We keep getting asked by small fabricators, the people welding frames, brackets and tubs in batches, for a robot that can take over their MIG work. I'd like us to build the arm: a floor-standing six-axis welding robot arm that carries 6 kg at the tool end. We'd sell about 400 a year at a middling price, so it can't be a showpiece. We're a machine shop with a fitting hall. At that volume I won't pay for hard dies, and two fitters have to be able to put one together.

The wrist should reach at least 1.25 m from the axis the arm turns on, the arm should swing through 270 degrees, and the torch should tip 100 degrees either way. Moves between seams cost money, so I want 100 degrees a second from the three big joints and 300 from the last one. It works two shifts a day in spatter and grinding dust, and the wiring has to survive that. If the power is cut, nothing may sag.

It has to fit what we already have. The bought-in cabinet gives the arm 200 V and 2.6 kW. Our torch holders need a 63 mm spigot with four M4 threads and two 4 mm pin holes on a 50 mm circle. The wire feeder rides on top of the arm on M6 screws; we haven't chosen it yet. Customers bolt the robot down with four M16 anchors and can spare a 650 mm square of floor. Ready to ship on its pallet it should stay under 300 kg, so that a small hall crane can handle it.

The designer's answer:

**What 6 kg at arm's length asks of the joints**

The payload is 59 N. The lower arm is 660 mm long and the forearm 920 mm. With the lower arm 45° forward and the forearm level, the wrist is 660 × sin 45° + 920 = 1,387 mm from the waist axis. The flange is another 138 mm out.

I allow 30 kg for forearm and wrist, of which 25 kg lies ahead of the elbow, centred 0.6 m out. The elbow then holds 25 × 9.81 × 0.6 = 147 N m plus 59 × 1.058 = 62 N m, or 209 N m in all. Each kilogram at the elbow costs the shoulder 9.81 × 0.467 = 4.6 N m. That is why the arm's castings are aluminium. The crank sits on the shoulder axis and can be iron.

At full reach the arm has about 50 kg m² round the waist. A peak of 560 N m brings it to 110°/s (1.92 rad/s) in 1.92 × 50 / 560 = 0.17 s.

**Keeping the elbow motor off the elbow**

A motor at the elbow is the simplest layout. A 750 W motor with its strain wave gear and bearing weighs 13.5 kg there and would take 62 N m from the shoulder. Instead, a crank turns on the shoulder shaft, and a link as long as the lower arm carries its motion to the forearm's tail. The forearm then keeps its slope when the lower arm tilts. The price is that the angle between the two arms is limited to 42° to 136°.

Both joints need a drive near the shoulder. A strain wave set on the axis would give the torque, but with its motor it is some 300 mm long and would stick out beside the turret, and the crank would need a second one. I use two ball screws, 25 mm with 10 mm lead, standing behind the turret and pushing on 198 mm levers. The 3.6 N m motor gives about 3.6 × 2π / 0.01 × 0.9 = 2,000 N. The shoulder's lever shrinks to about 140 mm at the ends of travel, which still leaves 280 N m. I hold the rated figure at 260.

**Turning without play at the waist**

A pinion on a ring gear is cheap, but 0.1 mm of tooth play at 100 mm radius becomes 1.5 mm at the flange. The waist therefore has a 160:1 strain wave set under a crossed roller bearing of 240 mm. The motor gives 2.4 × 160 = 384 N m before losses, and I rate the axis at 260. At 3,000 rpm it turns at 112°/s. The seats for bearing and motor flange are ground in one holding with 0.02 mm of play, so that the gear runs true.

**A wrist that swings past the forearm**

With all wrist motors at the elbow, nested shafts and bevel gears would have to reach the tool, and their play adds up. I put each motor near its axis and set the twist axis 95 mm beside the forearm, so the wrist body passes the neck and bends ±110°. The controller has to handle that offset.

- Roll: a spur pair and a 50:1 hollow reducer, 100:1 in all. A payload 167 mm off the axis needs 9.9 N m of 39.
- Bend: a bevel pair and a 50:1 hollow reducer, 150:1. The motor could give 0.32 × 150 = 48 N m, but the reducer is rated at 16, so the amplifier's current is limited.
- Twist: a 50:1 cup set, 7 N m.

**Stopping before metal meets metal**

Switches open the stop circuit on the first three axes just past the working range, and urethane buffers follow. At the waist a hollow 36 mm steel peg meets a buffer with an estimated 15 kN, 74 mm below the turret: 15,000 × 74 / 3,330 mm³ = 333 MPa, about half of the 650 MPa or more at which quenched and tempered 42CrMo4 yields. On the screws, urethane tubes ride on the nut. The upper one lands on a seat that passes the load through a thrust bearing to the screw's end, so the sheet steel channel carries none of it. Neither landing face turns, so the motor can back off freely.

All six motors have brakes. A screw's 8 N m brake holds 8 × 2π / 0.01 = 5 kN, or 700 N m on the shortest lever.

**Wiring out of the spatter**

Two trunk cables lie in rolling loops between the column and a sheet skirt, then rise through the hollow stop peg. Three wrist cables climb inside the lower arm. Two of them pass the roll reducer in a guard tube. The twist motor's lead runs in a steel conduit beside the neck and coils 2¼ turns under the bend cover, which takes up the bending. From there it passes through the bend reducer. Its 10 mm plugs pass every opening but the conduit's own 9 mm bore, so the lead is changed together with its conduit.

Bellows cover the screws, and lip seals, O-rings and a V-ring close the bearings and gears. Screw nuts, waist bearing and spur pair have grease nipples.

**Making 400 a year without dies**

Ten shapes are sand castings. Patterns are affordable at this volume, and a hollow arm with its bearing bosses comes out in one piece; welding the same box would cost fitter's hours. The castings ask for 1° of draft, walls of about 7 mm on the large ones, and windows through which the cores are held and cleaned. The pedestal is iron, because mass there costs no motor torque.

Most rings and flanges are turned from 6061, the tool flange from C45. Shafts and pins are C45 or 42CrMo4. Flat covers are laser-cut 2 mm sheet, and the three cup-shaped caps are spun. Motors, reducers, ball screws, bevel gears, bearings and seals are bought.

**Building it and getting back in**

The column is built first: motor flange, bearing, hub, turret. The waist motor goes in from below, and the base plate and its cover close the foot. The lower arm is lowered between the cheeks with the crank already inside it, and the shaft is pushed through. Each screw unit is finished on the bench and screwed to the turret's back, where tenons take its thrust. Link, forearm, wrist and covers follow. Hand holes behind the side covers reach the plugs.

The waist motor also comes out downward, so changing it means lifting the robot, with its floor plate, off the floor. That stays open, since nobody may work under a robot on a hook. A closed floor plate would have to come off first, and with it the robot's hold on any stand. The plate therefore has a 160 mm opening for the motor, which is 138 mm across its corners. A 2 mm sheet cover, sunk in the underside with its six screws, closes it.

The fitters still need a stand to bolt the robot to. The motor with its wave generator is 273 mm long, so about 300 mm must be free under the plate; the stand's height, spread and anchoring have to be worked out against tipping. Until then a safe way to change the waist motor is missed.

**Check against the brief**

- Payload 6 kg: met on estimated masses, 209 of 260 N m at the elbow, and at the shoulder 36 × 4.6 = 166 N m plus about 40 for the lower arm, also of 260; to be confirmed by weighing. The bend axis is the weak one. The payload at the flange face takes 59 × 0.138 = 8.1 of 16 N m, and with the wrist's own weight a 6 kg tool may be centred only about 90 mm beyond the flange. Where is your heaviest torch centred? If its moment is greater, the bend axis needs a larger reducer.
- Reach 1.25 m: met, 1,387 mm.
- Swing 270°: met, 300°. Torch tip 100°: met, 110° either way.
- Speed: met. The screws have to turn fastest at mid-stroke, where 100°/s takes 2,070 rpm of the 3,000 allowed. Twist does 3,000 / 50 = 60 rpm, or 360°/s.
- 200 V and 2.6 kW: voltage met; power to be tested. The motors' ratings add up to 2,710 W, so they must not all work at full power together. The controller caps the arm's whole draw, brakes included, at 2,600 W, which may slow any move in which the three big joints speed up together.
- Torch holder: met, 63 mm spigot with the threads and pins on 50 mm.
- Wire feeder: a pad with four M6 threads is there. The shoulder has room for about 10 kg; to be checked once the feeder is chosen.
- Floor: met by the foot only, a 590 mm plate with M16 holes on a 530 mm square. Above it the screw motors swing round up to about 0.52 m from the waist axis, roughly 100 mm over the floor, so a wider ring has to stay clear. That is more than the 650 mm square: can your customers spare a circle of 1.1 m? No arm may run without an interlocked fence round its whole reach, to keep legs out of it. The customer puts it up to the line in our manual. We leave the stop circuit open at the terminals for its gate switch, so the arm doesn't start before one is wired in.
- Shipping mass under 300 kg: estimated at 250 kg with plate and pallet; to be weighed.
- No sag: holding is met, with 700 N m of brake against 209 at the elbow and 206 at the shoulder. But the brakes take some 30 ms to close; how far the arm drops until then has to be worked out, and tested at power loss.
- Spatter, dust and two shifts: to be tested. The rubber bellows are the most exposed, and the cable bow at the elbow has only about 10 mm to spare at full stretch, so the cable length between its clips needs a tolerance or a longer bow. The life of reducers, bearings and flexed cables at two shifts must be calculated before release.
- No hard dies: met. Two fitters: to be tried on the first build.
- Middling price: not costed; bought parts, castings and fitting hours have to be priced for 400 a year.

The model still lacks the fitters' stand.

design.py (build123d, millimetres) builds the pieces and their assembly, and ends with product, the parts list, where each made piece names the folder of its shop programs. Its other words: bodies: what moves as one, the first standing still; joins: how the copies of a body hold; joints: a tree, each at 0 in the pose drawn; loops: pins that close a linkage; couples: gears, screws, belts and cables; springs: their two ends; cables: drawn only; order: each copy with the way it comes from, and how far; show: about six seconds of the product at work; stands: false if it is held, hung or bolted down; mounted: what a wall, door or bench holds; yearly: how many are made in a year; spec: the ratings, loads, sizes and flows of such a product; drives: what moves each axis; tools: tool points with their payload. Part 1 of 6:

FILE: design.py
"""Six-axis arc welding robot: strain wave waist, two ball screw units, parallel link, offset wrist. 6 kg payload."""

import math
from collections import namedtuple
from functools import cache

from build123d import *


# ---------------------------------------------------------------- axes and pose
PLINTH_TOP, PLATE_T = 160, 15
SHOULDER_Z = 768  # above the base plate
LOWER_ARM_L, FOREARM_L = 660, 920
WRIST_OFFSET, FLANGE_Z = 95, 138  # twist axis beside the forearm's; flange face from the bend axis
WAIST_ANGLE, LEAN, DIP, ROLL_ANGLE, BEND_ANGLE = 3, 23, 4.5, 41, 37
LEVER_R, LEVER_RISE, CRANK_RISE = 198, 24, 5  # nut pins: radius, and angles above square to the arm and above the forearm
SCREW_X, PIVOT_Y, PIVOT_Z = 156, 250, -222  # pivots of the screw units, from the shoulder
DRAFT, EDGE, LEAD_IN = 1, 0.5, 0.4  # of the castings; break on turned edges; chamfer on bored ones
COVER_T, PRESS = 2, 0.05  # seats of pressed rings and pins are bored that much under size
LIGHT_PRESS, SPIGOT_GAP, SLIDE = 0.02, 0.07, 0.03  # seats of ball bearings (N7); gap round the spigots of the forearm; shafts that slide in (g6)
DOWEL_FIT, NIPPLE_D = 0.01, 6  # dowels (m6) are that much over their reamed holes
SQUEEZED, SPREAD = 0.8, 1.35  # depth and width of an O-ring's groove, in cords

# ---------------------------------------------------------------- tools of the trade
Holes = namedtuple("Holes", "places d depth kind sink spare", defaults=("through", None, 3))  # sink: (d, depth), or (d,) for a countersink
PITCH = {3: 0.5, 4: 0.7, 5: 0.8, 6: 1, 8: 1.25, 10: 1.5, 12: 1.75, 30: 1.5, 32: 1.5}
CLEAR = {3: 3.4, 4: 4.5, 5: 5.5, 6: 6.6, 8: 9, 10: 11}
CUT, COMMON = Mode.SUBTRACT, Mode.INTERSECT
SIDES = (1, -1)


def polar(r, angle):
    return r * math.cos(math.radians(angle)), r * math.sin(math.radians(angle))


def circle(r, count, start=0, at=(0, 0)):
    return [(at[0] + x, at[1] + y) for x, y in (polar(r, start + 360 * k / count) for k in range(count))]


def grid(xs, ys):
    return [(x, y) for x in xs for y in ys]


def both(x):
    return x, -x


def box(x0, x1, y0, y1, r=0):
    return [(x, y, r) if r else (x, y) for x, y in ((x0, y0), (x1, y0), (x1, y1), (x0, y1))]


def mirrored(half):
    """A whole outline from its right half."""
    return [*half, *[(-p[0], *p[1:]) for p in reversed(half) if p[0]]]


def lean(depth):
    """How far a drafted wall leans in over that depth."""
    return depth * math.tan(math.radians(DRAFT))


def on(face, at, points):
    """Places on the face that looks along "+X" ... "-Z"; points are the two other coordinates, in x, y, z order."""
    k = "XYZ".index(face[1])
    normal = [int(face[0] + "1") * (i == k) for i in range(3)]
    return [Plane((*p[:k], at, *p[k:]), z_dir=normal).location for p in points]


def radial(r, z, angles):
    return [Rot(0, 0, a) * Pos(r, 0, z) * Rot(0, 90, 0) for a in angles]


def outline(points, plane=Plane.XY):
    """A closed outline; a third number rounds that corner."""
    with BuildSketch(plane) as sketch:
        Polygon(*[p[:2] for p in points], align=None)
        for p in points:
            if len(p) > 2:
                fillet(sketch.vertices().sort_by_distance((*p[:2], 0))[0], p[2])
    return sketch.sketch


def prism(axis, start, end, points, mode=Mode.ADD, draft=0):
    """Extrudes an outline along "X", "Y" or "Z"."""
    plane = {"X": Plane.YZ.offset(start), "Y": Plane.XZ.offset(-start), "Z": Plane.XY.offset(start)}[axis]
    way = Vector(*[math.copysign(axis == a, end - start) for a in "XYZ"])
    face = outline(points, plane).face()
    extrude(face if face.normal_at().dot(way) > 0 else -face, abs(end - start), taper=draft, mode=mode)


def drafted(axis, start, parting, end, points, mode=Mode.ADD):
    """A block that tapers both ways from a mould's parting."""
    for to in (start, end):
        prism(axis, parting, to, points, mode, DRAFT)


def turned(profile, mode=Mode.ADD, axis="Z", at=(0, 0)):
    """Revolves (radius, height) points about "X", "Y" or "Z", through the point at."""
    k = "XYZ".index(axis)
    origin, way = (*at[:k], 0, *at[k:]), Vector(*[i == k for i in range(3)])
    across = Vector(0, 1, 0) if axis == "X" else Vector(1, 0, 0)
    revolve(outline(profile, Plane(origin, across, across.cross(way))), Axis(origin, way), mode=mode)


def rod(axis, start, end, d, at=(0, 0), mode=Mode.ADD):
    turned(box(0, d / 2, start, end), mode, axis, at)


def seat(axis, mouth, floor, d, at=(0, 0)):
    """A bore with a lead-in at its mouth."""
    way = math.copysign(1, mouth - floor)
    turned([(0, floor), (d / 2, floor), (d / 2, mouth - way * LEAD_IN), (d / 2 + LEAD_IN + 1.5, mouth + 1.5 * way), (0, mouth + 1.5 * way)], CUT, axis, at)


def broken(profile, size=EDGE):
    """A turned profile with its square outside corners chamfered."""
    out, count = [], len(profile)
    hand = math.copysign(1, sum(a[0] * b[1] - b[0] * a[1] for a, b in zip(profile, [*profile[1:], profile[0]])))
    for k, p in enumerate(profile):
        a, b = (Vector(*profile[(k + i) % count][:2]) - Vector(*p[:2]) for i in (-1, 1))
        if len(p) == 2 and p[0] and hand * b.normalized().cross(a.normalized()).Z > 0.9:
            cut = min(size, 0.4 * a.length, 0.4 * b.length)
            out += [(p[0] + cut * v.normalized().X, p[1] + cut * v.normalized().Y) for v in (a, b)]
        else:
            out.append(p)
    return out


def ring(bore, d, start, end, size=EDGE):
    return broken(box(bore / 2, d / 2, start, end), size)


def o_ring_seat(bore, cord, face, way, gap=0):
    """A step for an O-ring in the mouth of a bore that runs that way, from the bore out to the face; gap: between the two faces."""
    r, floor, wall, edge = bore / 2, face + way * (SQUEEZED * cord - gap), bore / 2 + SPREAD * cord, cord / 10
    return [(r, floor + way * edge), (r + edge, floor), (wall, floor), (wall, face + way * edge), (wall + edge, face)]


def pilot_depth(holes):
    """A blind thread is drilled some spare pitches deeper than it is tapped."""
    return holes.depth + holes.spare * PITCH[holes.d]


@cache
def hole_tool(d, depth, kind, sink, spare):
    r, mouth = d / 2, 1
    top = [(r, mouth)] if not sink else [(sink[0] / 2, mouth), (sink[0] / 2, -sink[1]), (r, -sink[1])] if sink[1:] else [(sink[0] / 2, mouth), (sink[0] / 2, 0), (r, r - sink[0] / 2)]
    if kind == "blind tap":
        core, deep = r - PITCH[d] / 2, depth + spare * PITCH[d]
        floor = [(r, -depth), (core, -depth), (core, -deep), (0, -deep - core * math.tan(math.radians(20)))]
    else:
        floor = [(r, -depth), (0, -depth)]
    with BuildPart() as tool:
        turned([(0, mouth), *top, *floor])
    return tool.part


def drill(*patterns):
    """Cuts hole patterns: "through", "tap" and "fine tap" (through), "blind tap", "ream" (through) or "flat" (a blind hole or spot face)."""
    for holes in patterns:
        tool = hole_tool(holes.d, holes.depth + (holes.kind not in ("blind tap", "flat")) * 0.5, holes.kind, holes.sink, holes.spare)
        with Locations(*holes.places):
            add(tool, mode=CUT)


def clearance(points, thread, top, depth, sink=None):
    return Holes(on("+Z", top, points), CLEAR[thread], depth, "through", sink)


# ---------------------------------------------------------------- base (z from the base plate's top)
PLINTH_X, PLINTH_Y, PLINTH_DECK, PLINTH_FOOT = (-460, 500), (-615, 565), 45, 120
PLATE_W, PLATE_R = 590, 30
ANCHORS, TRANSPORT_BOLTS = grid(both(265), both(265)), grid(both(217), both(217))
ANCHOR_D = 18  # for M16
FOOT_BOLTS = circle(185, 8, 22.5)
BASE_PLATE_HOLES = [Holes(on("-Z", -PLATE_T, FOOT_BOLTS), CLEAR[10], PLATE_T, "through", (22.4,)), Holes(on("-Z", -PLATE_T, TRANSPORT_BOLTS), CLEAR[10], PLATE_T)]
HATCH_D, HATCH_R, HATCH_SEAT, HATCH_SCREWS = 160, 98, 5 - PLATE_T, circle(89, 6)  # the waist motor passes this opening; its cover and the screw heads lie sunk in the plate's underside
HATCH_HOLES = Holes(on("-Z", HATCH_SEAT, HATCH_SCREWS), 4, -HATCH_SEAT, "tap")


def make_base_plate():
    with BuildPart() as plate:
        prism("Z", -PLATE_T, 0, box(*both(-PLATE_W / 2), *both(-PLATE_W / 2), PLATE_R))
        rod("Z", -PLATE_T - 1, 1, HATCH_D, mode=CUT)
        rod("Z", -PLATE_T - 1, HATCH_SEAT, 2 * HATCH_R, mode=CUT)
        drill(Holes(on("+Z", 0, ANCHORS), ANCHOR_D, PLATE_T), *BASE_PLATE_HOLES, HATCH_HOLES)
    return plate.part


def make_hatch_cover():
    with BuildPart() as sheet:
        disc(HATCH_R - 0.5, HATCH_SCREWS)
    return sheet.part


STOCK = 3  # on machined faces of the large castings
FOOT_R, FOOT_H, DECK_Z, COLUMN_R, COLUMN_H, IRON_WALL = 212, 128, 137, 128, 419, 7
WAIST_BEARING_Z, WAIST_BEARING_D, WAIST_BEARING_B = 415, 240, 28
WAIST_FIT = 0.02  # play of bearing and motor flange in their seats, which are ground in one holding, so that flexspline and circular spline run true
WAIST_SEAT_D = WAIST_BEARING_D + WAIST_FIT
LEDGE_Z, LEDGE_TOP, LEDGE_D, LEDGE_BORE, THROAT_D = 359, 365, 176, 142, 192  # seat of the motor flange
GLAND_PAD_Y, GLAND_PAD_W, GLAND_X, GLAND_Z, GLAND_D, GLAND_BORE = 214, 140, 38, 65, 32, 25  # M32 x 1.5
STOP_SEAT_Y, STOP_FOOT_W, STOP_Z, STOP_SPAN = 123, 24, 384, (352, 426)  # the stop block stands in a slot
STOP_SLOT = box(*both(-STOP_FOOT_W / 2), STOP_SPAN[0] - 12, COLUMN_H + 12, 11)
HAND_HOLE = box(-45, 45, 155, 255, 20)  # behind the skirt, to the waist motor's plugs
DECK_T = 10  # even from the column to the shoulder, so that the foot's wall feeds it
DECK_ANGLES, DECK_HOLE_R = (0, 45), 157  # ways for the power and the feedback trunk
DECK_HOLES = [polar(DECK_HOLE_R, a) for a in DECK_ANGLES]
DRAINS = circle(148, 8, 22.5)  # under the skirt; the casting is clamped through them
WAIST_OUTER_BOLTS, WAIST_INNER_BOLTS, LEDGE_BOLTS = circle(108.5, 12, 15), circle(69.5, 12), circle(79, 12, 15)
STOP_BOLTS = grid([0], [STOP_Z + z for z in both(20)])
GREASE_DRAIN = radial(COLUMN_R + 0.6, STOP_Z, [-90])  # of the waist's gear room
DECK_R, MARK_R, MARK_ANGLES = 178, 195, (10, 21)  # two threads in the foot's sloping shoulder take the gauge that zeroes the waist
FOOT_SLOPE = (DECK_Z - FOOT_H) / (FOOT_R - lean(FOOT_H + STOCK) - DECK_R)
MARKS = [Rot(0, 0, a) * Pos(MARK_R, 0, DECK_Z - FOOT_SLOPE * (MARK_R - DECK_R)) * Rot(0, math.degrees(math.atan(FOOT_SLOPE)), 0) for a in MARK_ANGLES]
RATING_ANGLES, RATING_Z, RATING_H, RATING_T = (-108, -72), 76, 40, 1
RATING_R = FOOT_R - lean(RATING_Z + STOCK) + 0.1
RATING_AT = Pos(0, -RATING_R, RATING_Z) * Rot(-DRAFT, 0, 0) * Pos(0, RATING_R, 0)  # it leans with the foot's draft
RATING_SCREWS = [p for z in (5, RATING_H - 5) for p in radial(RATING_R, z, (RATING_ANGLES[0] + 1.5, RATING_ANGLES[1] - 1.5))]
RATING_HOLES = Holes([p * Pos(0, 0, RATING_T) for p in RATING_SCREWS], CLEAR[3], RATING_T)
PEDESTAL_HOLES = {
    "drains": Holes(on("+Z", DECK_Z, DRAINS), 8.5, 12),
    "foot": Holes(on("-Z", 0, FOOT_BOLTS), 10, 20, "tap"),
    "bearing": Holes(on("+Z", WAIST_BEARING_Z, WAIST_OUTER_BOLTS), 8, 18, "blind tap"),
    "ledge": Holes(on("+Z", LEDGE_Z, LEDGE_BOLTS), 8, 22, "tap"),
    "stop": Holes(on("+Y", STOP_SEAT_Y, STOP_BOLTS), 10, 17, "blind tap"),
    "glands": Holes(on("+Y", GLAND_PAD_Y, grid(both(GLAND_X), [GLAND_Z])), GLAND_D, 20, "tap"),
    "earth": Holes(on("+Y", GLAND_PAD_Y, [(0, 35)]), 6, 12, "tap"),
    "grease": Holes(GREASE_DRAIN, 8, 10, "blind tap"),
    "grease way": Holes(GREASE_DRAIN, 8 - PITCH[8], 34),
    "marks": Holes(MARKS, 6, 12, "tap"),
    "rating": Holes([RATING_AT * p for p in RATING_SCREWS], 3, 9, "tap"),
}


@cache
def pedestal_casting():
    top = COLUMN_H + STOCK
    with BuildPart() as casting:
        turned([(0, -STOCK), (FOOT_R, -STOCK), (FOOT_R - lean(FOOT_H + STOCK), FOOT_H, 12), (DECK_R, DECK_Z), (COLUMN_R + lean(top - DECK_Z), DECK_Z, 5), (COLUMN_R, top), (0, top)])
        prism("Z", -STOCK, 105, box(*both(-GLAND_PAD_W / 2), 170, GLAND_PAD_Y + STOCK + 1, 6), draft=DRAFT)
    return casting.part


@cache
def pedestal_core():
    foot, column, ledge, throat = FOOT_R - IRON_WALL - 2, COLUMN_R - IRON_WALL + 2, LEDGE_BORE / 2, THROAT_D / 2
    with BuildPart() as core:
        turned([(0, -30), (163, -30), (165, -STOCK), (165, 20, 4), (foot, 20, 4), (foot - 1, FOOT_H - IRON_WALL, 8),
                (DECK_R, DECK_Z - DECK_T), (column + 3, DECK_Z - DECK_T, 8), (column - 1, LEDGE_Z - 30, 8),
                (ledge, LEDGE_Z - 18), (ledge, LEDGE_TOP), (throat, LEDGE_TOP, 4), (throat, COLUMN_H + STOCK), (throat - 2, COLUMN_H + 30), (0, COLUMN_H + 30)])
        for at in DECK_HOLES:
            turned([(0, 110), (17, 110), (16, DECK_Z + 15), (0, DECK_Z + 15)], at=at)
    return core.part


def make_pedestal():
    casting, core = pedestal_casting(), pedestal_core()
    with BuildPart() as pedestal:
        add(casting)
        add(core, mode=CUT)
        prism("Z", -10, 0, box(-230, 230, -230, 230), CUT)
        rod("Z", COLUMN_H, COLUMN_H + 10, 300, mode=CUT)
        seat("Z", COLUMN_H, WAIST_BEARING_Z, WAIST_SEAT_D)
        seat("Z", LEDGE_TOP, LEDGE_Z, LEDGE_D)
        prism("Y", GLAND_PAD_Y, GLAND_PAD_Y + 10, box(-90, 90, -10, 120), CUT)
        prism("Y", STOP_SEAT_Y, STOP_SEAT_Y + 10, STOP_SLOT, CUT)
        prism("Y", 100, 140, HAND_HOLE, CUT)
        drill(*PEDESTAL_HOLES.values())
    return pedestal.part


def shell(inner, thickness, angles, ends):
    """Rolled sheet about z."""
    revolve(outline(box(inner, inner + thickness, *ends), Plane.XZ.rotated((0, 0, angles[0]))), Axis.Z, angles[1] - angles[0])


def make_rating_plate():
    with BuildPart() as sheet:
        shell(RATING_R, RATING_T, RATING_ANGLES, (0, RATING_H))
        drill(RATING_HOLES)
    return sheet.part


# The waist drive in the column
SHIM_T = 0.2
WAIST_MOTOR_Z, WAIST_SPLINE_Z, WAIST_CUP_Z, HUB_FLANGE_Z, TURRET_SEAT_Z = 347, 368, 413.6 + SHIM_T, WAIST_BEARING_Z + WAIST_BEARING_B, 458
WAIST_FLANGE_T, HUB_D, HUB_PILOT_D = 14, 170, 100
WAIST_PILOT_D, WAIST_MOTOR_BOLTS, LEDGE_SPIGOT_R = 100, circle(57.5, 4, 45), (LEDGE_D - WAIST_FIT) / 2  # the wave generator passes the motor's register, and goes in last
WAIST_CORD, LEDGE_RING_D = 2, 170  # O-rings on the motor's spigot and under the rim close the gear room; the spline's threads are blind, and the rim's screws have sealant
LEDGE_RING_TOP = LEDGE_Z + SQUEEZED * WAIST_CORD
WAIST_MOTOR_FLANGE = broken([*o_ring_seat(WAIST_PILOT_D, WAIST_CORD, WAIST_MOTOR_Z, 1), (69, WAIST_MOTOR_Z), (69, LEDGE_Z), (LEDGE_RING_D / 2, LEDGE_Z), (LEDGE_RING_D / 2, LEDGE_RING_TOP),
                             (LEDGE_SPIGOT_R, LEDGE_RING_TOP), (LEDGE_SPIGOT_R, LEDGE_Z + WAIST_FLANGE_T), (67.5, LEDGE_Z + WAIST_FLANGE_T),
                             (67.5, WAIST_SPLINE_Z), (52, WAIST_SPLINE_Z), (52, WAIST_SPLINE_Z - 4), (WAIST_PILOT_D / 2, WAIST_SPLINE_Z - 4)])
WAIST_MOTOR_FLANGE_HOLES = {
    "rim": clearance(LEDGE_BOLTS, 8, LEDGE_Z + WAIST_FLANGE_T, WAIST_FLANGE_T),  # twelve M8 grip 1800 N m
    "spline": Holes(on("+Z", WAIST_SPLINE_Z, circle(60, 12)), 6, 15, "blind tap"),
    "motor": Holes(on("-Z", WAIST_MOTOR_Z, WAIST_MOTOR_BOLTS), 6, 13, "blind tap"),
}
WAIST_HUB = broken([(0, WAIST_CUP_Z - 3), (16, WAIST_CUP_Z - 3), (16, WAIST_CUP_Z), (57.5, WAIST_CUP_Z), (57.5, HUB_FLANGE_Z), (HUB_D / 2, HUB_FLANGE_Z), (HUB_D / 2, TURRET_SEAT_Z),
                    (HUB_PILOT_D / 2 - 0.02, TURRET_SEAT_Z), (HUB_PILOT_D / 2 - 0.02, TURRET_SEAT_Z + 4), (42, TURRET_SEAT_Z + 4), (42, WAIST_CUP_Z + 14), (0, WAIST_CUP_Z + 14)])
WAIST_HUB_HOLES = {
    "rim": clearance(WAIST_INNER_BOLTS, 8, TURRET_SEAT_Z, TURRET_SEAT_Z - HUB_FLANGE_Z),
    "cup": Holes(on("-Z", WAIST_CUP_Z, circle(25, 8)), 6, 14, "tap"),
    "nipple": Holes(on("+Z", WAIST_CUP_Z + 14, [(0, 0)]), NIPPLE_D, 17, "tap"),  # greases the inside of the cup
}


def make_waist_motor_flange():
    with BuildPart() as flange:
        turned(WAIST_MOTOR_FLANGE)
        drill(*WAIST_MOTOR_FLANGE_HOLES.values())
    return flange.part


def make_waist_hub():
    with BuildPart() as hub:
        turned(WAIST_HUB)
        drill(*WAIST_HUB_HOLES.values())
    return hub.part


# The waist's end stops. The peg meets a buffer at 151.5 degrees; 90 J from full speed at full reach press it in by 13, with 15 kN
BUFFER_D, BUFFER_L, BUFFER_STUD = 40, 40, (8, 10)
PEG_R, STOP_TILT, STOP_KNEE_Y, STOP_BACK_Y, DOG_Y, DOG_TOP = 152, 12, 129, 170, 140, 447


def stop_side(y):
    """Half the block's width; its sides are square to the peg's path."""
    return (STOP_FOOT_W - SLIDE) / 2 + max(0, y - STOP_KNEE_Y) * math.tan(math.radians(STOP_TILT))


STOP_BLOCK = mirrored([(stop_side(y), y, *corner) for y, *corner in ((STOP_SEAT_Y,), (STOP_KNEE_Y, 12), (STOP_BACK_Y, 2))])
STOP_HEAD_Y = STOP_SEAT_Y + 15
STOP_BLOCK_HOLES = {
    "bolts": Holes(on("+Y", STOP_BACK_Y, STOP_BOLTS), CLEAR[10], STOP_BACK_Y - STOP_SEAT_Y, "through", (17.5, STOP_BACK_Y - STOP_HEAD_Y)),
    "buffers": Holes([Pos(s * stop_side(PEG_R), PEG_R, STOP_Z) * Rot(0, 0, -s * STOP_TILT) * Rot(0, 90 * s, 0) for s in SIDES], BUFFER_STUD[0], BUFFER_STUD[1] + 0.5, "blind tap"),
    "dog": Holes(on("+Z", STOP_SPAN[1], [(0, DOG_Y)]), 8, 16, "tap"),
}
PEG_D, PEG_BORE, PEG_L, PEG_SHANK_L, PEG_MOUTH = 36, 26, 92, 56, 3  # pressed into the turret. Both trunks rise through it: first the power plug of 24, then the two slim feedback plugs, one behind the other
STOP_PEG = broken([(PEG_BORE / 2, -PEG_SHANK_L), (PEG_D / 2, -PEG_SHANK_L), (PEG_D / 2, PEG_L), (PEG_BORE / 2, PEG_L, PEG_MOUTH)], 1)


def make_stop_block():
    with BuildPart() as block:
        prism("Z", *STOP_SPAN, STOP_BLOCK)
        drill(*STOP_BLOCK_HOLES.values())
    return block.part


def make_stop_peg():
    with BuildPart() as peg:
        turned(STOP_PEG)
    return peg.part


# ---------------------------------------------------------------- turret (from the shoulder axis)
WALL = 7  # of the aluminium castings
TURRET_TOP, TURRET_BOTTOM, TURRET_PARTING = -110, TURRET_SEAT_Z - SHOULDER_Z, -215
TURRET_X, NOSE_Y, NOSE_X, WING_X, WING_FRONT, WING_BACK = 234, -187, 98, 181, -121, 125
REAR_Y, BUSTLE_X, TAIL_X, TAIL_TOP, TAIL_BOTTOM, SLOPE_Y = 196, 97, 213, -172, -262, 167
CHEEK_R, CHEEK_IN, CHEEK_OUT, CHEEK_FRONT, CHEEK_STEP, CHEEK_FOOT = 101, 117, 172, -104, -18, TURRET_TOP + 3
CHEEK_BOSS_R, FEED_RIB_FOOT, FEED_RIB_HEAD, FEED_RIB_FILLET = 50, 18, 24, 5  # a rib inside each cheek feeds the bearing boss from a riser on the crown
FEED_RIB = mirrored([(FEED_RIB_FOOT / 2, CHEEK_BOSS_R - 2), (FEED_RIB_HEAD / 2, CHEEK_R - WALL)])
SKIRT_R, SKIRT_T, SKIRT_TOP, SKIRT_BOTTOM, SKIRT_SCREW_Z = 180, 1.5, TURRET_BOTTOM - 2, 141 - SHOULDER_Z, -330
SKIRT_SEAM, SKIRT_HALF_SCREWS = 32, (10, 58, 148, 170)  # two halves, which come off sideways
SKIRT_SCREWS, SKIRT_RIM_R, SKIRT_RIM_Z = [SKIRT_SEAM + half + a for half in (0, 180) for a in SKIRT_HALF_SCREWS], SKIRT_R - SKIRT_T - 0.12, SKIRT_SCREW_Z - 7
FLOOR_T = 15  # it carries the whole arm from the walls to the waist hub
FLOOR_TOP = TURRET_BOTTOM + FLOOR_T
ROOT_X, ELBOW_HUB_X, CUP_SEAT = 113, 73, 14  # hub faces on the two shafts; the bearing's shoulder lies this far outside them
SHAFT_D, MAIN_BEARING_D, MAIN_SEAL_D = 40, 80, 72
EYE_BOLTS = grid(both(213), (-101, 92))
SIDE_SCREWS, NAME_SCREWS, FRONT_SCREWS = grid((-98, 91), (-129, -292)), grid(both(88), (-123, -300)), grid(both(123), (-32, -91))
CHEEK_CAP_R, CHEEK_SCREWS = 93, circle(84, 3, 90)
JUNCTION_SCREWS = grid(both(65), (-188, -298))
BLOCK_T, BLOCK_X, BLOCK_BOLT = 20, 69, 27  # pillow blocks: thickness, middle from the screw's axis, bolts from the pivot
TENON_W, TENON_H = 20, 4  # each stands with a tenon in a slot across the back, which takes the screw's thrust
TENON_SLOTS = [box(s * (SCREW_X - BLOCK_X - BLOCK_T / 2 - TENON_W / 2), s * (TURRET_X + 16), PIVOT_Z - TENON_W / 2, PIVOT_Z + TENON_W / 2, 9) for s in SIDES]
WAIST_SWITCHES = [polar(DOG_Y, a) for a in (90, -90 + 26, -90 - 26)]  # home, and overtravel at 150.5 degrees either way; they sense the dog on the stop block
PEG_BOSS_TOP, PEG_BUSH_D = TURRET_BOTTOM + PEG_SHANK_L + 12, 30
PEG_CORE_R = PEG_BUSH_D / 2 - 2  # the peg's boss is cored out, so that the nose's wall feeds it
RAIL_Y, RAIL_SCREWS = (92, 116), grid(both(72), [104])  # of the connector rail
FLOOR_STUDS = [polar(83, a) for a in (15, 165)]  # for a cable clip and an earth lug
RIB_X, RIB_T, RIB_TOP = 202, 10, -258  # ribs on the floor; the casting is clamped through them, its nose and its drains
RIB_HOLES, NOSE_HOLES, FLOOR_DRAINS = grid((-60, -22, 14, 52), [-270]), grid(both(45), (-210, -276)), grid(both(90), both(68))
TURRET_HOLES = {
    "ribs": Holes(on("+X", RIB_X, RIB_HOLES) + on("-X", -RIB_X, RIB_HOLES), 8.5, RIB_T),
    "drains": Holes(on("-Z", TURRET_BOTTOM, FLOOR_DRAINS), 8.5, FLOOR_T),
    "nose": Holes(on("-Y", NOSE_Y, NOSE_HOLES), 8.5, 14),
    "floor": Holes(on("-Z", TURRET_BOTTOM, WAIST_INNER_BOLTS), CLEAR[8], 18),
    "floor seats": Holes(on("+Z", FLOOR_TOP + 2, WAIST_INNER_BOLTS), 16, 2, "flat"),
    "room for the peg": Holes(on("-Z", SKIRT_RIM_Z, [(0, -PEG_R)]), PEG_D + 4, TURRET_BOTTOM - SKIRT_RIM_Z + 1, "flat"),
    "peg": Holes(on("-Z", TURRET_BOTTOM, [(0, -PEG_R)]), PEG_D - PRESS, PEG_SHANK_L, "flat"),
    "trunks": Holes(on("-Z", TURRET_BOTTOM, [(0, -PEG_R)]), PEG_BUSH_D, PEG_BOSS_TOP - TURRET_BOTTOM + 1, "flat"),
    "harness": Holes(on("-Z", TURRET_BOTTOM, FLOOR_STUDS), 6, FLOOR_TOP + 2 - TURRET_BOTTOM, "tap"),
    "switches": Holes(on("-Z", TURRET_BOTTOM, WAIST_SWITCHES), 8, FLOOR_T, "fine tap"),
    "rail": Holes(on("-Z", TURRET_BOTTOM, RAIL_SCREWS), CLEAR[5], FLOOR_T),
    "skirt": Holes(radial(SKIRT_R - SKIRT_T, SKIRT_SCREW_Z, SKIRT_SCREWS), 4, 9, "tap"),
    "eyes": Holes(on("+Z", TURRET_TOP, EYE_BOLTS), 12, 30, "tap", (32, 1)),
    "name": Holes(on("-Y", NOSE_Y, NAME_SCREWS), 4, 8, "blind tap"),
    "front": Holes(on("-Y", CHEEK_FRONT, FRONT_SCREWS), 4, 8, "blind tap"),
    "junction": Holes(on("+Y", REAR_Y, JUNCTION_SCREWS), 4, 8, "blind tap"),
    "blocks": Holes(on("+Y", REAR_Y, grid([s * SCREW_X + t * BLOCK_X for s in SIDES for t in SIDES], [PIVOT_Z + s * BLOCK_BOLT for s in SIDES])), 8, 17, "blind tap"),
    "sides above": Holes(on("+X", TURRET_X, SIDE_SCREWS[::2]) + on("-X", -TURRET_X, SIDE_SCREWS[::2]), 4, 8, "blind tap"),
    "sides below": Holes(on("+X", TURRET_X, SIDE_SCREWS[1::2]) + on("-X", -TURRET_X, SIDE_SCREWS[1::2]), 4, 8, "tap"),
    "cheeks above": Holes(on("+X", CHEEK_OUT, CHEEK_SCREWS[:1]) + on("-X", -CHEEK_OUT, CHEEK_SCREWS[:1]), 4, 8, "blind tap"),
    "cheeks below": Holes(on("+X", CHEEK_OUT, CHEEK_SCREWS[1:]) + on("-X", -CHEEK_OUT, CHEEK_SCREWS[1:]), 4, 8, "tap"),
}


def rear_slope(inset):
    """The turret's back falls from its top to the level of the tails."""
    prism("X", -300, 300, [(WING_BACK - 7 - inset, TURRET_TOP + 10), (SLOPE_Y - inset, TAIL_TOP - inset, 6), (250, TAIL_TOP - inset), (250, TURRET_TOP + 10)], CUT)


@cache
def turret_casting():
    side, nose, rear = TURRET_X + STOCK + 1, NOSE_Y - STOCK - 1, REAR_Y + STOCK + 1
    front = [(NOSE_X, nose, 6), (WING_X, WING_FRONT, 8), (side, WING_FRONT, 8)]
    bustle = [(135, WING_BACK, 6), (BUSTLE_X + 2, 160, 6), (BUSTLE_X + 2, rear, 4)]
    with BuildPart() as cheeks:
        rod("X", -180, 180, 2 * CHEEK_R)
        prism("X", -180, 180, [(CHEEK_FRONT - STOCK - 1, TURRET_TOP - 2), (CHEEK_R + 2, TURRET_TOP - 2), (CHEEK_R, 0), (-CHEEK_R, 0), (-CHEEK_R - 0.3, CHEEK_STEP + 3), (CHEEK_FRONT - 2, CHEEK_STEP)])
        prism("Y", -120, 120, mirrored([(CHEEK_OUT + 2 + lean(220), TURRET_TOP - 5), (CHEEK_OUT + 2, CHEEK_R + 4)]), COMMON)
    with BuildPart() as casting:
        prism("Z", TURRET_PARTING, TURRET_TOP, mirrored([*front, (side, rear, 4), (TAIL_X, rear, 4), (TAIL_X, WING_BACK, 6), *bustle]), draft=DRAFT)
        rear_slope(0)
        prism("Z", TURRET_PARTING, TURRET_BOTTOM, mirrored([*front, (side, WING_BACK, 4), *bustle]), draft=DRAFT)
        for s in SIDES:
            prism("Z", TURRET_PARTING, TAIL_BOTTOM, box(s * TAIL_X, s * side, WING_BACK - 15, rear, 4), draft=DRAFT)
        add(cheeks.part)
        turned([(169, TURRET_BOTTOM + 1), (SKIRT_R + 1, TURRET_BOTTOM + 1), (SKIRT_R, SKIRT_RIM_Z), (170, SKIRT_RIM_Z)])  # rim for the skirt
        turned([(0, TURRET_BOTTOM + 1), (93, TURRET_BOTTOM + 1), (90, TURRET_BOTTOM - STOCK), (0, TURRET_BOTTOM - STOCK)])
    return casting.part


@cache
def turret_core():
    floor, roof, side = FLOOR_TOP, TURRET_TOP - 8, TURRET_X - 8
    with BuildPart() as hollows:  # of the cheeks, round the bearing bosses
        rod("X", CHEEK_IN + 8, CHEEK_OUT - 8, 2 * (CHEEK_R - 8))
        prism("X", CHEEK_IN + 8, CHEEK_OUT - 8, box(*both(9 - CHEEK_R), roof - 5, 0))
        rod("X", 0, 200, 2 * CHEEK_BOSS_R, mode=CUT)
        prism("X", 0, 200, FEED_RIB, CUT)
        fillet(hollows.edges().filter_by(Axis.X).filter_by_position(Axis.Z, CHEEK_BOSS_R / 2, CHEEK_R), FEED_RIB_FILLET)
        mirror(about=Plane.YZ)
    with BuildPart() as core:
        prism("Z", floor, roof, mirrored([(NOSE_X - 18, NOSE_Y + 13, 6), (NOSE_X + 8, NOSE_Y + 15, 6), (WING_X - 4, WING_FRONT + 9, 12), (side, WING_FRONT + 9, 4), (side, WING_BACK - 9, 4),
                                          (131, WING_BACK - 9, 12), (74, 168, 6), (74, REAR_Y - 13, 4)]))
        rear_slope(9)
        rod("Z", floor, FLOOR_TOP + 2, 180, mode=CUT)
        prism("Z", floor, PEG_BOSS_TOP, box(-30, 30, NOSE_Y - 20, 30 - PEG_R, 25), CUT)
        for at in EYE_BOLTS:
            rod("Z", TURRET_TOP - 30, roof, 32, at, CUT)
        for s in SIDES:
            prism("X", s * RIB_X, s * (RIB_X - RIB_T), [(-100, floor), (92, floor), (66, RIB_TOP, 8), (-74, RIB_TOP, 8)], CUT)
        add(hollows.part)
        prism("Z", roof - 1, TURRET_TOP + 1, box(-100, 100, -80, 80, 15))
        prism("Z", TURRET_TOP, CHEEK_R + 12, box(*both(-CHEEK_IN - 6), -116, 116), draft=DRAFT)  # the gap between the cheeks
        for s in SIDES:
            prism("X", s * CHEEK_IN, s * (CHEEK_IN + 8), box(-120, 120, TURRET_TOP, CHEEK_R + 15), CUT)
            drafted("Z", -280, TURRET_PARTING, -144, box(*sorted((s * (side - 6), s * (TURRET_X + 26))), -84, 76))  # hand holes behind the side covers
        rod("X", *both(-CHEEK_OUT), MAIN_SEAL_D - 8)
        for s in SIDES:
            rod("X", s * (ROOT_X + CUP_SEAT + STOCK), s * (CHEEK_OUT + 0.4), MAIN_BEARING_D - 2 * STOCK)
        drafted("Z", -290, TURRET_PARTING, -196, box(-58, 58, REAR_Y - 20, REAR_Y + 26))
        turned([(0, floor + 8), (47, floor + 8), (46, TURRET_BOTTOM - 25), (0, TURRET_BOTTOM - 25)])
        turned([(0, PEG_BOSS_TOP + 8), (PEG_CORE_R, PEG_BOSS_TOP + 8), (PEG_CORE_R - 2, TURRET_BOTTOM - 12), (0, TURRET_BOTTOM - 12)], at=(0, -PEG_R))
    return core.part


def main_seats(hub_x, face_x, at=(0, 0)):
    """Seats for a taper roller bearing and its lip seal, on both sides."""
    for s in SIDES:
        seat("X", s * (hub_x + CUP_SEAT), s * (hub_x + 1), MAIN_SEAL_D, at)
        seat("X", s * face_x, s * (hub_x + CUP_SEAT), MAIN_BEARING_D - PRESS, at)


def make_turret():
    casting, core = turret_casting(), turret_core()
    with BuildPart() as turret:
        add(casting)
        add(core, mode=CUT)
        for s in SIDES:
            prism("X", s * TURRET_X, s * (TURRET_X + 10), box(-130, 210, -320, -100), CUT)
            prism("X", s * CHEEK_OUT, s * (CHEEK_OUT + 10), box(-115, 115, CHEEK_FOOT, 110), CUT)
        prism("Y", NOSE_Y, NOSE_Y - 10, box(-120, 120, -320, -100), CUT)
        prism("Y", CHEEK_FRONT, CHEEK_FRONT - 10, box(-190, 190, CHEEK_FOOT, 0), CUT)
        prism("Y", REAR_Y, REAR_Y + 10, box(-250, 250, -320, -160), CUT)
        for slot in TENON_SLOTS:
            prism("Y", REAR_Y - TENON_H - 0.5, REAR_Y, slot, CUT)
        rod("Z", TURRET_BOTTOM - 10, TURRET_BOTTOM, 200, mode=CUT)
        seat("Z", TURRET_BOTTOM, FLOOR_TOP + 5, HUB_PILOT_D)
        turned(box(SKIRT_RIM_R, SKIRT_R + 5, SKIRT_SCREW_Z - 20, SKIRT_TOP), CUT)
        main_seats(ROOT_X, CHEEK_OUT)
        drill(*TURRET_HOLES.values())
    return turret.part


SKIRT_ANGLES = (0.2, 179.8)
SKIRT_HOLES = Holes(radial(SKIRT_R, SKIRT_SCREW_Z, SKIRT_HALF_SCREWS), CLEAR[4], SKIRT_T + 1)


def make_skirt():
    with BuildPart() as skirt:
        shell(SKIRT_R - SKIRT_T, SKIRT_T, SKIRT_ANGLES, (SKIRT_BOTTOM, SKIRT_TOP))
        drill(SKIRT_HOLES)
    return skirt.part


SIDE_COVER = [(-108, -300, 2), (104, -300, 2), (104, -258, 2), (REAR_Y - 5, -258, 2), (REAR_Y - 5, TAIL_TOP - 2, 2), (SLOPE_Y - 2, TAIL_TOP - 2, 2), (WING_BACK, -118, 2), (-108, -118, 2)]
NAMEPLATE, FRONT_COVER = box(-94, 94, -307, -116, 3), box(-130, 130, CHEEK_FOOT + 1, CHEEK_STEP, 2)
DATA_PLATE, DATA_PLATE_T, DATA_SCREWS = box(-79, 79, -72, -32, 2), 1, grid(both(74), (-67, -37))
DATA_TAPS = Holes(on("+Z", COVER_T, DATA_SCREWS), 3, COVER_T, "tap")
JUNCTION_PLATE, GROMMETS, GROMMET_D = box(-70, 70, -306, -180, 3), grid(both(35), [-272]), 25
GROMMET_BORES = [(8, (-4, 3)), (6, (3, -4)), (3, (5, 1.5)), (3, (5, 5.5)), (4, (-4, -5))]  # power, encoder, the two switches and the brake of a screw unit
BOARD_W, BOARD_H, BOARD_T, BOARD_Z, BOARD_LIFT = 100, 56, 1.6, -228, 10
BOARD_HOLES = grid(both(45), both(23))
# Plugs on the board, as (x, y)
BRAKE_PLUGS = {name: (12 * k - 30, 18) for k, name in enumerate(("elbow", "twist", "bend", "roll", "shoulder", "lamp"))}
SWITCH_PLUGS = {name: (11 * k - 38.5, -15) for k, name in enumerate(("elbow low", "elbow high", "waist minus", "waist home", "waist plus", "arm angle", "shoulder high", "shoulder low"))}
INLET_PLUG, SIGNAL_PLUG = (0, 0), (0, -23.5)
JUNCTION_PLATE_HOLES = clearance([(x, y + BOARD_Z) for x, y in BOARD_HOLES], 3, COVER_T, COVER_T)


def cover(points, screws, thread=4):
    prism("Z", 0, COVER_T, points)
    drill(clearance(screws, thread, COVER_T, COVER_T))


def disc(r, screws, thread=4):
    rod("Z", 0, COVER_T, 2 * r)
    drill(clearance(screws, thread, COVER_T, COVER_T))


def make_side_cover():
    with BuildPart() as sheet:
        cover(SIDE_COVER, SIDE_SCREWS)
    return sheet.part


def make_nameplate():
    with BuildPart() as sheet:
        cover(NAMEPLATE, NAME_SCREWS)
    return sheet.part


def make_front_cover():
    with BuildPart() as sheet:
        cover(FRONT_COVER, FRONT_SCREWS)
        drill(DATA_TAPS)
    return sheet.part


def make_data_plate():
    with BuildPart() as sheet:
        prism("Z", 0, DATA_PLATE_T, DATA_PLATE)
        drill(clearance(DATA_SCREWS, 3, DATA_PLATE_T, DATA_PLATE_T))
    return sheet.part


def make_cheek_cap():
    with BuildPart() as sheet:
        disc(CHEEK_CAP_R, CHEEK_SCREWS)
    return sheet.part


def make_junction_plate():
    with BuildPart() as sheet:
        cover(JUNCTION_PLATE, JUNCTION_SCREWS)
        drill(Holes(on("+Z", COVER_T, GROMMETS), GROMMET_D, COVER_T), JUNCTION_PLATE_HOLES)
    return sheet.part


def make_junction_board():
    with BuildPart() as board:
        prism("Z", 0, BOARD_T, box(*both(-BOARD_W / 2), *both(-BOARD_H / 2)))
        drill(Holes(on("+Z", BOARD_T, BOARD_HOLES), 3.2, BOARD_T))
    return board.part


# ---------------------------------------------------------------- shoulder and elbow shafts
CONE_FACE, CONE_BACK, SHAFT_END, SLEEVE_D = CUP_SEAT + 1.75, CUP_SEAT + 19.75, 45, 50  # from the hub's face; bearings 30208
RELIEF_W, RELIEF_DEPTH = 3, 1.2
PRELOAD_SHIM_T = 0.5  # picked at assembly, in steps of 0.02, to set the preload
SLEEVE_L = CONE_FACE - PRELOAD_SHIM_T
SLEEVE = ring(SHAFT_D, SLEEVE_D, 0, SLEEVE_L)


def shaft_profile(hub_x):
    """Plain in the middle, M40 x 1.5 at both ends."""
    r, relief, end = (SHAFT_D - SLIDE) / 2, hub_x + CONE_BACK - 1, hub_x + SHAFT_END
    half = [(r, relief - RELIEF_W), (r - RELIEF_DEPTH, relief - RELIEF_W), (r - RELIEF_DEPTH, relief), (r, relief), (r, end - 1.2), (r - 1.2, end), (0, end)]
    return [*[(x, -z) for x, z in reversed(half)], *half]


def make_shoulder_shaft():
    with BuildPart() as shaft:
        turned(shaft_profile(ROOT_X))
    return shaft.part


def make_elbow_shaft():
    with BuildPart() as shaft:
        turned(shaft_profile(ELBOW_HUB_X))
    return shaft.part


def make_seal_sleeve():
    with BuildPart() as sleeve:
        turned(SLEEVE)
    return sleeve.part


# ---------------------------------------------------------------- lower arm (z along it, y to its back)
ARM_X, ARM_Y, ROOT_R, ELBOW_BOSS_R, ELBOW_BOSS_X = 95, 69, 100, 67, 122
FORK_X, CROTCH_Z, CROTCH_R, NOTCH_X, NOTCH_Z = 77, 465, 58, 27, 441
ACCESS_Y, ACCESS_PLATE, ACCESS_SCREWS = -72, box(-79, 79, 175, 419, 3), grid(both(71), (182, 297, 412))
LAMP_AT, LAMP_D = (0, 365), 22
ARM_STUDS = grid((13, -25), [235])  # in the back wall, for a cable clip and an earth lug
ELBOW_SCREWS = circle(59, 3, 90)
LEVER_AT, LEVER_BOSS_R, LEVER_IN, GUSSET_Z = polar(LEVER_R, LEVER_RISE), 36, 48, 186
PIN_SEAT_D, PIN_BORE_D, PIN_SHOULDERS, LEVER_FACES = 55 - PRESS, 48, (65, 78), (51.5, 91.5)  # for two bearings 32006
ROOT_BLEND = 5  # where the arm grows out of its barrel
CRANK_X, THRUST_BOSS_R, CRANK_PLAY = 86, 24, 0.05  # the crank's bearings lie between two faced bosses in the barrel
# Lower arm and forearm work between 42 and 136 degrees. Just beyond, the link trips a switch; then the crank's toe or the forearm's tail meets a buffer, which has three degrees to give
FOLDED, STRETCHED, SWITCH_LEAD = 41, 137, 0.5
TOE_BUFFER, BUFFER_TIP_Y = (-56, 224), ARM_Y + BUFFER_L
TUBE_R, TAIL_BUFFER_X, TAIL_BUFFER_Z = 72, 16, -255  # the forearm's radius, and the place under it that meets the buffer


def rotated(points, angle):
    return [(*polar(math.hypot(*p[:2]), math.degrees(math.atan2(p[1], p[0])) + angle), *p[2:]) for p in points]


TAIL_BUFFER = Pos(0, 0, LOWER_ARM_L) * Rot(180 - STRETCHED, 0, 0) * Pos(TAIL_BUFFER_X, -TUBE_R - BUFFER_L, TAIL_BUFFER_Z) * Rot(-90, 0, 0)
RAMP_TOP, RAMP_FOOT = (tuple((TAIL_BUFFER * Pos(0, y, 0)).position)[1:] for y in (21, -36))  # its seat on the lower arm
RAMP_Z = TAIL_BUFFER.position.Z - 6
LINK_X, LINK_T, LINK_W = -20, 20, 32


def crank_angle(included):
    """From the lower arm's y axis."""
    return 90 + CRANK_RISE - included


ANGLE_SWITCH_Y, ANGLE_SWITCH_Z = polar(LEVER_R, crank_angle(FOLDED + SWITCH_LEAD))[0] - LINK_W / 2, 290

FINGER_T, FINGER_FOOT, FINGER_BOLTS, LEAD_HOLE = 8, 6, both(16), (40, 272)  # the switch's bracket
FINGER = mirrored([(22, 0), (22, FINGER_FOOT), (9, FINGER_FOOT, 1), (9, ANGLE_SWITCH_Y - ARM_Y + 9, 4)])
FINGER_HOLES = {"foot": Holes(on("+Y", FINGER_FOOT, grid(FINGER_BOLTS, [FINGER_T / 2])), CLEAR[4], FINGER_FOOT), "switch": Holes(on("+Z", FINGER_T, [(0, ANGLE_SWITCH_Y - ARM_Y)]), 8, FINGER_T, "fine tap")}
LOWER_ARM_HOLES = {
    "buffers": Holes([*on("+Y", ARM_Y, [TOE_BUFFER]), TAIL_BUFFER], BUFFER_STUD[0], BUFFER_STUD[1] + 1, "blind tap"),
    "finger": Holes(on("+Y", ARM_Y, grid([0], [ANGLE_SWITCH_Z + z for z in FINGER_BOLTS])), 4, WALL, "tap"),
    "lead": Holes(on("+Y", ARM_Y, [LEAD_HOLE]), 10, WALL),
    "access": Holes(on("-Y", ACCESS_Y, ACCESS_SCREWS), 4, 10, "tap"),
    "harness": Holes(on("+Y", ARM_Y, ARM_STUDS), 6, WALL, "tap"),
    "caps": Holes([p for s, face in zip(SIDES, ("+X", "-X")) for p in on(face, s * ELBOW_BOSS_X, [(y, z + LOWER_ARM_L) for y, z in ELBOW_SCREWS])], 4, 8, "blind tap"),
}


CLAMP_WAYS = [[*circle(75, 2, 45 * s), (53 * s, LOWER_ARM_L - 10)] for s in SIDES]  # clamping screws pass the upper wall and seat on the lower
CLAMP_HOLES = [Holes(on(face, s * x, [p for p in CLAMP_WAYS[k] if (p[1] > 300) == (x > ROOT_X)]), d, depth)
               for s, face in zip(SIDES, ("+X", "-X")) for k, d in ((s < 0, 16), (s > 0, CLEAR[6])) for x, depth in ((ROOT_X, 10), (ELBOW_BOSS_X, 48))]


def wedge(x, y, r=0):
    """A section 2x wide at the parting y = 0, drafted both ways to y."""
    corner = (r,) if r else ()
    return mirrored([(x - lean(y), -y, *corner), (x, 0), (x - lean(y), y, *corner)])


@cache
def lower_arm_casting():
    with BuildPart() as root:
        rod("X", -120, 120, 2 * ROOT_R)
        prism("Z", -110, 110, wedge(ROOT_X + 4, 110), COMMON)
    with BuildPart() as bosses:
        rod("X", -130, 130, 2 * ELBOW_BOSS_R, (0, LOWER_ARM_L))
        prism("Z", LOWER_ARM_L - 80, LOWER_ARM_L + 80, wedge(ELBOW_BOSS_X + 3.5, 80), COMMON)
    with BuildPart() as lever:
        rod("X", 40, 100, 2 * LEVER_BOSS_R, LEVER_AT)
        touch = [(LEVER_AT[0] + y, LEVER_AT[1] + z) for y, z in (polar(LEVER_BOSS_R, a) for a in (LEVER_RISE - 90, 60))]
        prism("X", 40, 100, [(60, -10), *touch, (60, GUSSET_Z)])
        prism("Z", -20, 200, [(LEVER_IN, 0), (ARM_X, 0), (ARM_X - lean(230), 230), (LEVER_IN + lean(230), 230)], COMMON)
    with BuildPart() as ramp:
        prism("X", -40, 60, [RAMP_FOOT, (RAMP_FOOT[0], RAMP_TOP[1] - 6), (*RAMP_TOP, 2)])
        prism("Y", ARM_Y - 6, ARM_Y + 40, box(TAIL_BUFFER_X - 21, TAIL_BUFFER_X + 21, 340, 440), COMMON, DRAFT)
    with BuildPart() as casting:
        prism("Z", 0, LOWER_ARM_L + ARM_Y, wedge(ARM_X, ARM_Y, 5))
        prism("X", -100, 100, box(-ARM_Y - 1, ARM_Y + 1, -ARM_Y, LOWER_ARM_L + ARM_Y, ARM_Y - 0.5), COMMON)
        add(root.part)
        fillet([edge for edge in casting.edges(Select.NEW) if edge.center().Z > 0], ROOT_BLEND)
        add([bosses.part, lever.part, ramp.part])
        prism("Y", 2 - ARM_Y, ACCESS_Y, box(-84, 84, 170, 424, 6), draft=10)
    return casting.part


@cache
def lower_arm_core():
    x, y = ARM_X - 1 - WALL, ARM_Y - WALL
    with BuildPart() as barrel:
        half = [(0, CRANK_X - 2), (THRUST_BOSS_R - 1, CRANK_X - 2), (THRUST_BOSS_R, CRANK_X + 2), (32, CRANK_X + 4, 3), (32, 104, 4), (ROOT_R - WALL, 104, 5)]
        turned([*[(r, -x, *corner) for r, x, *corner in half], *reversed(half)], axis="X")
    with BuildPart() as core:
        prism("Z", 40, CROTCH_Z + 15, box(-x, x, -y, y, 5))
        prism("Y", -ARM_Y, ARM_Y, box(*both(-FORK_X - WALL), CROTCH_Z - WALL, LOWER_ARM_L, CROTCH_R + WALL), CUT)
        prism("Y", y + 1, y - 14, box(-ARM_X, TOE_BUFFER[0] + 22, TOE_BUFFER[1] - 20, TOE_BUFFER[1] + 20, 8), CUT, 5)  # backing for the buffers
        prism("Y", y + 1, y - 18, box(-ARM_X, ARM_X, RAMP_Z - 10, RAMP_Z + 10), CUT, 5)
        add(barrel.part)
        drafted("Y", -88, 0, 88, [(-FORK_X, CROTCH_Z, CROTCH_R), (FORK_X, CROTCH_Z, CROTCH_R), (FORK_X, LOWER_ARM_L + 90), (-FORK_X, LOWER_ARM_L + 90)])
        drafted("Y", -86, 0, 40, box(*both(-NOTCH_X - 1), NOTCH_Z - 1, CROTCH_Z + 20, 8))  # the cables' way into the forearm
        prism("Y", 5 - y, -98, box(-58, 58, 200, 395, 15), draft=DRAFT)  # access window
        prism("Y", 0, 118, box(-80, 55, -120, 172, 10), draft=DRAFT)  # window for the crank and the cables
        drafted("Y", -55, 0, 50, box(*both(-CRANK_X - 3), -120, -50, 4))  # the crank goes in from below
        for r, z in ((SHAFT_D / 2 - 4, 0), (32, LOWER_ARM_L)):
            turned([(0, -149), (r, -145), (r, 145), (0, 149)], axis="X", at=(0, z))
    return core.part


def make_lower_arm():
    casting, core = lower_arm_casting(), lower_arm_core()
    with BuildPart() as arm:
        add(casting)
        add(core, mode=CUT)
        for s in SIDES:
            rod("X", s * ROOT_X, s * (ROOT_X + 10), 2 * ROOT_R + 4, mode=CUT)
            rod("X", s * ELBOW_BOSS_X, s * (ELBOW_BOSS_X + 10), 2 * ELBOW_BOSS_R + 4, (0, LOWER_ARM_L), CUT)
            seat("X", s * ROOT_X, 0, SHAFT_D)
            rod("X", 0, s * (CRANK_X + CRANK_PLAY), 2 * THRUST_BOSS_R + 2, mode=CUT)
        main_seats(ELBOW_HUB_X, ELBOW_BOSS_X, (0, LOWER_ARM_L))
        pair_seats("X", LEVER_FACES, PIN_SHOULDERS, LEVER_AT)
        drill(*LOWER_ARM_HOLES.values(), *CLAMP_HOLES)
    return arm.part


def pair_seats(axis, faces, shoulders, at=(0, 0), d=PIN_SEAT_D, bore=PIN_BORE_D):
    """Seats for two taper roller bearings, back to back."""
    rod(axis, *shoulders, bore, at, CUT)
    for face, shoulder in zip(faces, shoulders):
        seat(axis, face, shoulder, d, at)


def make_access_plate():
    with BuildPart() as sheet:
        cover(ACCESS_PLATE, ACCESS_SCREWS)
        drill(Holes(on("+Z", COVER_T, [LAMP_AT]), LAMP_D + 0.4, COVER_T))
    return sheet.part


def make_switch_bracket():
    with BuildPart() as bracket:
        prism("Z", 0, FINGER_T, FINGER)
        drill(*FINGER_HOLES.values())
    return bracket.part


def make_elbow_cap():
    with BuildPart() as sheet:
        disc(ELBOW_BOSS_R, ELBOW_SCREWS)
    return sheet.part


# The crank (z along the shoulder axis) and the rear link
CRANK_HUB, CRANK_HUB_R, CRANK_WEB, CRANK_BOSS, CRANK_PARTING = both(-CRANK_X), 44, (-75, -34), (-34, -92), -55  # nut and link pull beside the web, so it is thick and its bearings stand far apart
CRANK_SEAT_D, CRANK_SEAT_L, CRANK_BORE = 68, 15, 62  # bearings 6008
# A tube between their inner rings, as long as the seats' floors are apart, makes the stack on the shoulder shaft solid: the nuts' force passes the balls by, and the shims set the preload.
# The bearings are pressed home over a mandrel, which keeps the tube in line
CRANK_SPACER_D, CRANK_SPACER_BORE, CRANK_SPACER_X = 48, SHAFT_D + 1, CRANK_X - CRANK_SEAT_L
CRANK_SPACER = ring(CRANK_SPACER_BORE, CRANK_SPACER_D, *both(-CRANK_SPACER_X))
LINK_EYE_R, NEEDLE_D, LINK_PIN_D = 22, 26 - PRESS, 20
LINK_EYES = grid((0, LOWER_ARM_L), [0])
LINK_STRETCHED = polar(LEVER_R, crank_angle(STRETCHED - SWITCH_LEAD))  # its lower eye, when its tab trips the switch
TAB_X, TAB_Y = ANGLE_SWITCH_Z - LINK_STRETCHED[1], LINK_STRETCHED[0] - ANGLE_SWITCH_Y
LINK_TAB = [(TAB_X - 16, 0), (TAB_X - 8, TAB_Y, 3), (TAB_X + 18, TAB_Y, 3), (TAB_X + 26, 0)]
TOE = [(LEVER_R + 22, -22), *rotated([(BUFFER_TIP_Y + 20, TOE_BUFFER[1] + 20, 8), (BUFFER_TIP_Y, TOE_BUFFER[1] + 20, 3), (BUFFER_TIP_Y, TOE_BUFFER[1] - 22)], -crank_angle(FOLDED)), (LEVER_R, 24)]


@cache
def crank_casting():
    low, high = CRANK_HUB[0] - 2.5, CRANK_HUB[1] + 2.5
    with BuildPart() as casting:
        for points in ([(0, -38), (LEVER_R, -28), (LEVER_R, 28), (0, 38)], TOE):
            drafted("Z", CRANK_WEB[0], CRANK_PARTING, CRANK_WEB[1], points)
        for r, start, end, x in ((CRANK_HUB_R, low, high, 0), (LEVER_BOSS_R, CRANK_BOSS[1], CRANK_BOSS[0], LEVER_R)):
            turned([(0, start), (r - lean(CRANK_PARTING - start), start), (r, CRANK_PARTING), (r - lean(end - CRANK_PARTING), end), (0, end)], at=(x, 0))
    return casting.part


@cache
def crank_core():
    seats = CRANK_X - CRANK_SEAT_L - 6
    with BuildPart() as core:
        half = [(34, seats - 8, 4), (28, seats), (28, CRANK_X), (27, CRANK_X + 22), (0, CRANK_X + 22)]
        turned([*[(r, -z, *corner) for r, z, *corner in reversed(half)], *half])
    return core.part


def make_crank():
    casting, core = crank_casting(), crank_core()
    with BuildPart() as crank:
        add(casting)
        add(core, mode=CUT)
        rod("Z", *CRANK_HUB, CRANK_BORE, mode=CUT)
        for face, way in zip(CRANK_HUB, SIDES):
            rod("Z", face, face - 5 * way, 2 * CRANK_HUB_R + 4, mode=CUT)
            seat("Z", face, face + way * CRANK_SEAT_L, CRANK_SEAT_D - LIGHT_PRESS)
        pair_seats("Z", CRANK_BOSS, [-x for x in PIN_SHOULDERS], (LEVER_R, 0))
    return crank.part


def make_crank_spacer():
    with BuildPart() as tube:
        turned(CRANK_SPACER)
    return tube.part


def make_rear_link():
    with BuildPart() as link:
        with BuildSketch() as blank:
            with Locations((LOWER_ARM_L / 2, 0)):
                Rectangle(LOWER_ARM_L, LINK_W)
            with Locations(*LINK_EYES):
                Circle(LINK_EYE_R)
            fillet([v for v in blank.vertices() if abs(abs(v.Y) - LINK_W / 2) < 0.01], 30)
            add(outline(LINK_TAB))
        extrude(amount=LINK_T)
        for at in LINK_EYES:
            seat("Z", LINK_T, 0, NEEDLE_D, at)
    return link.part
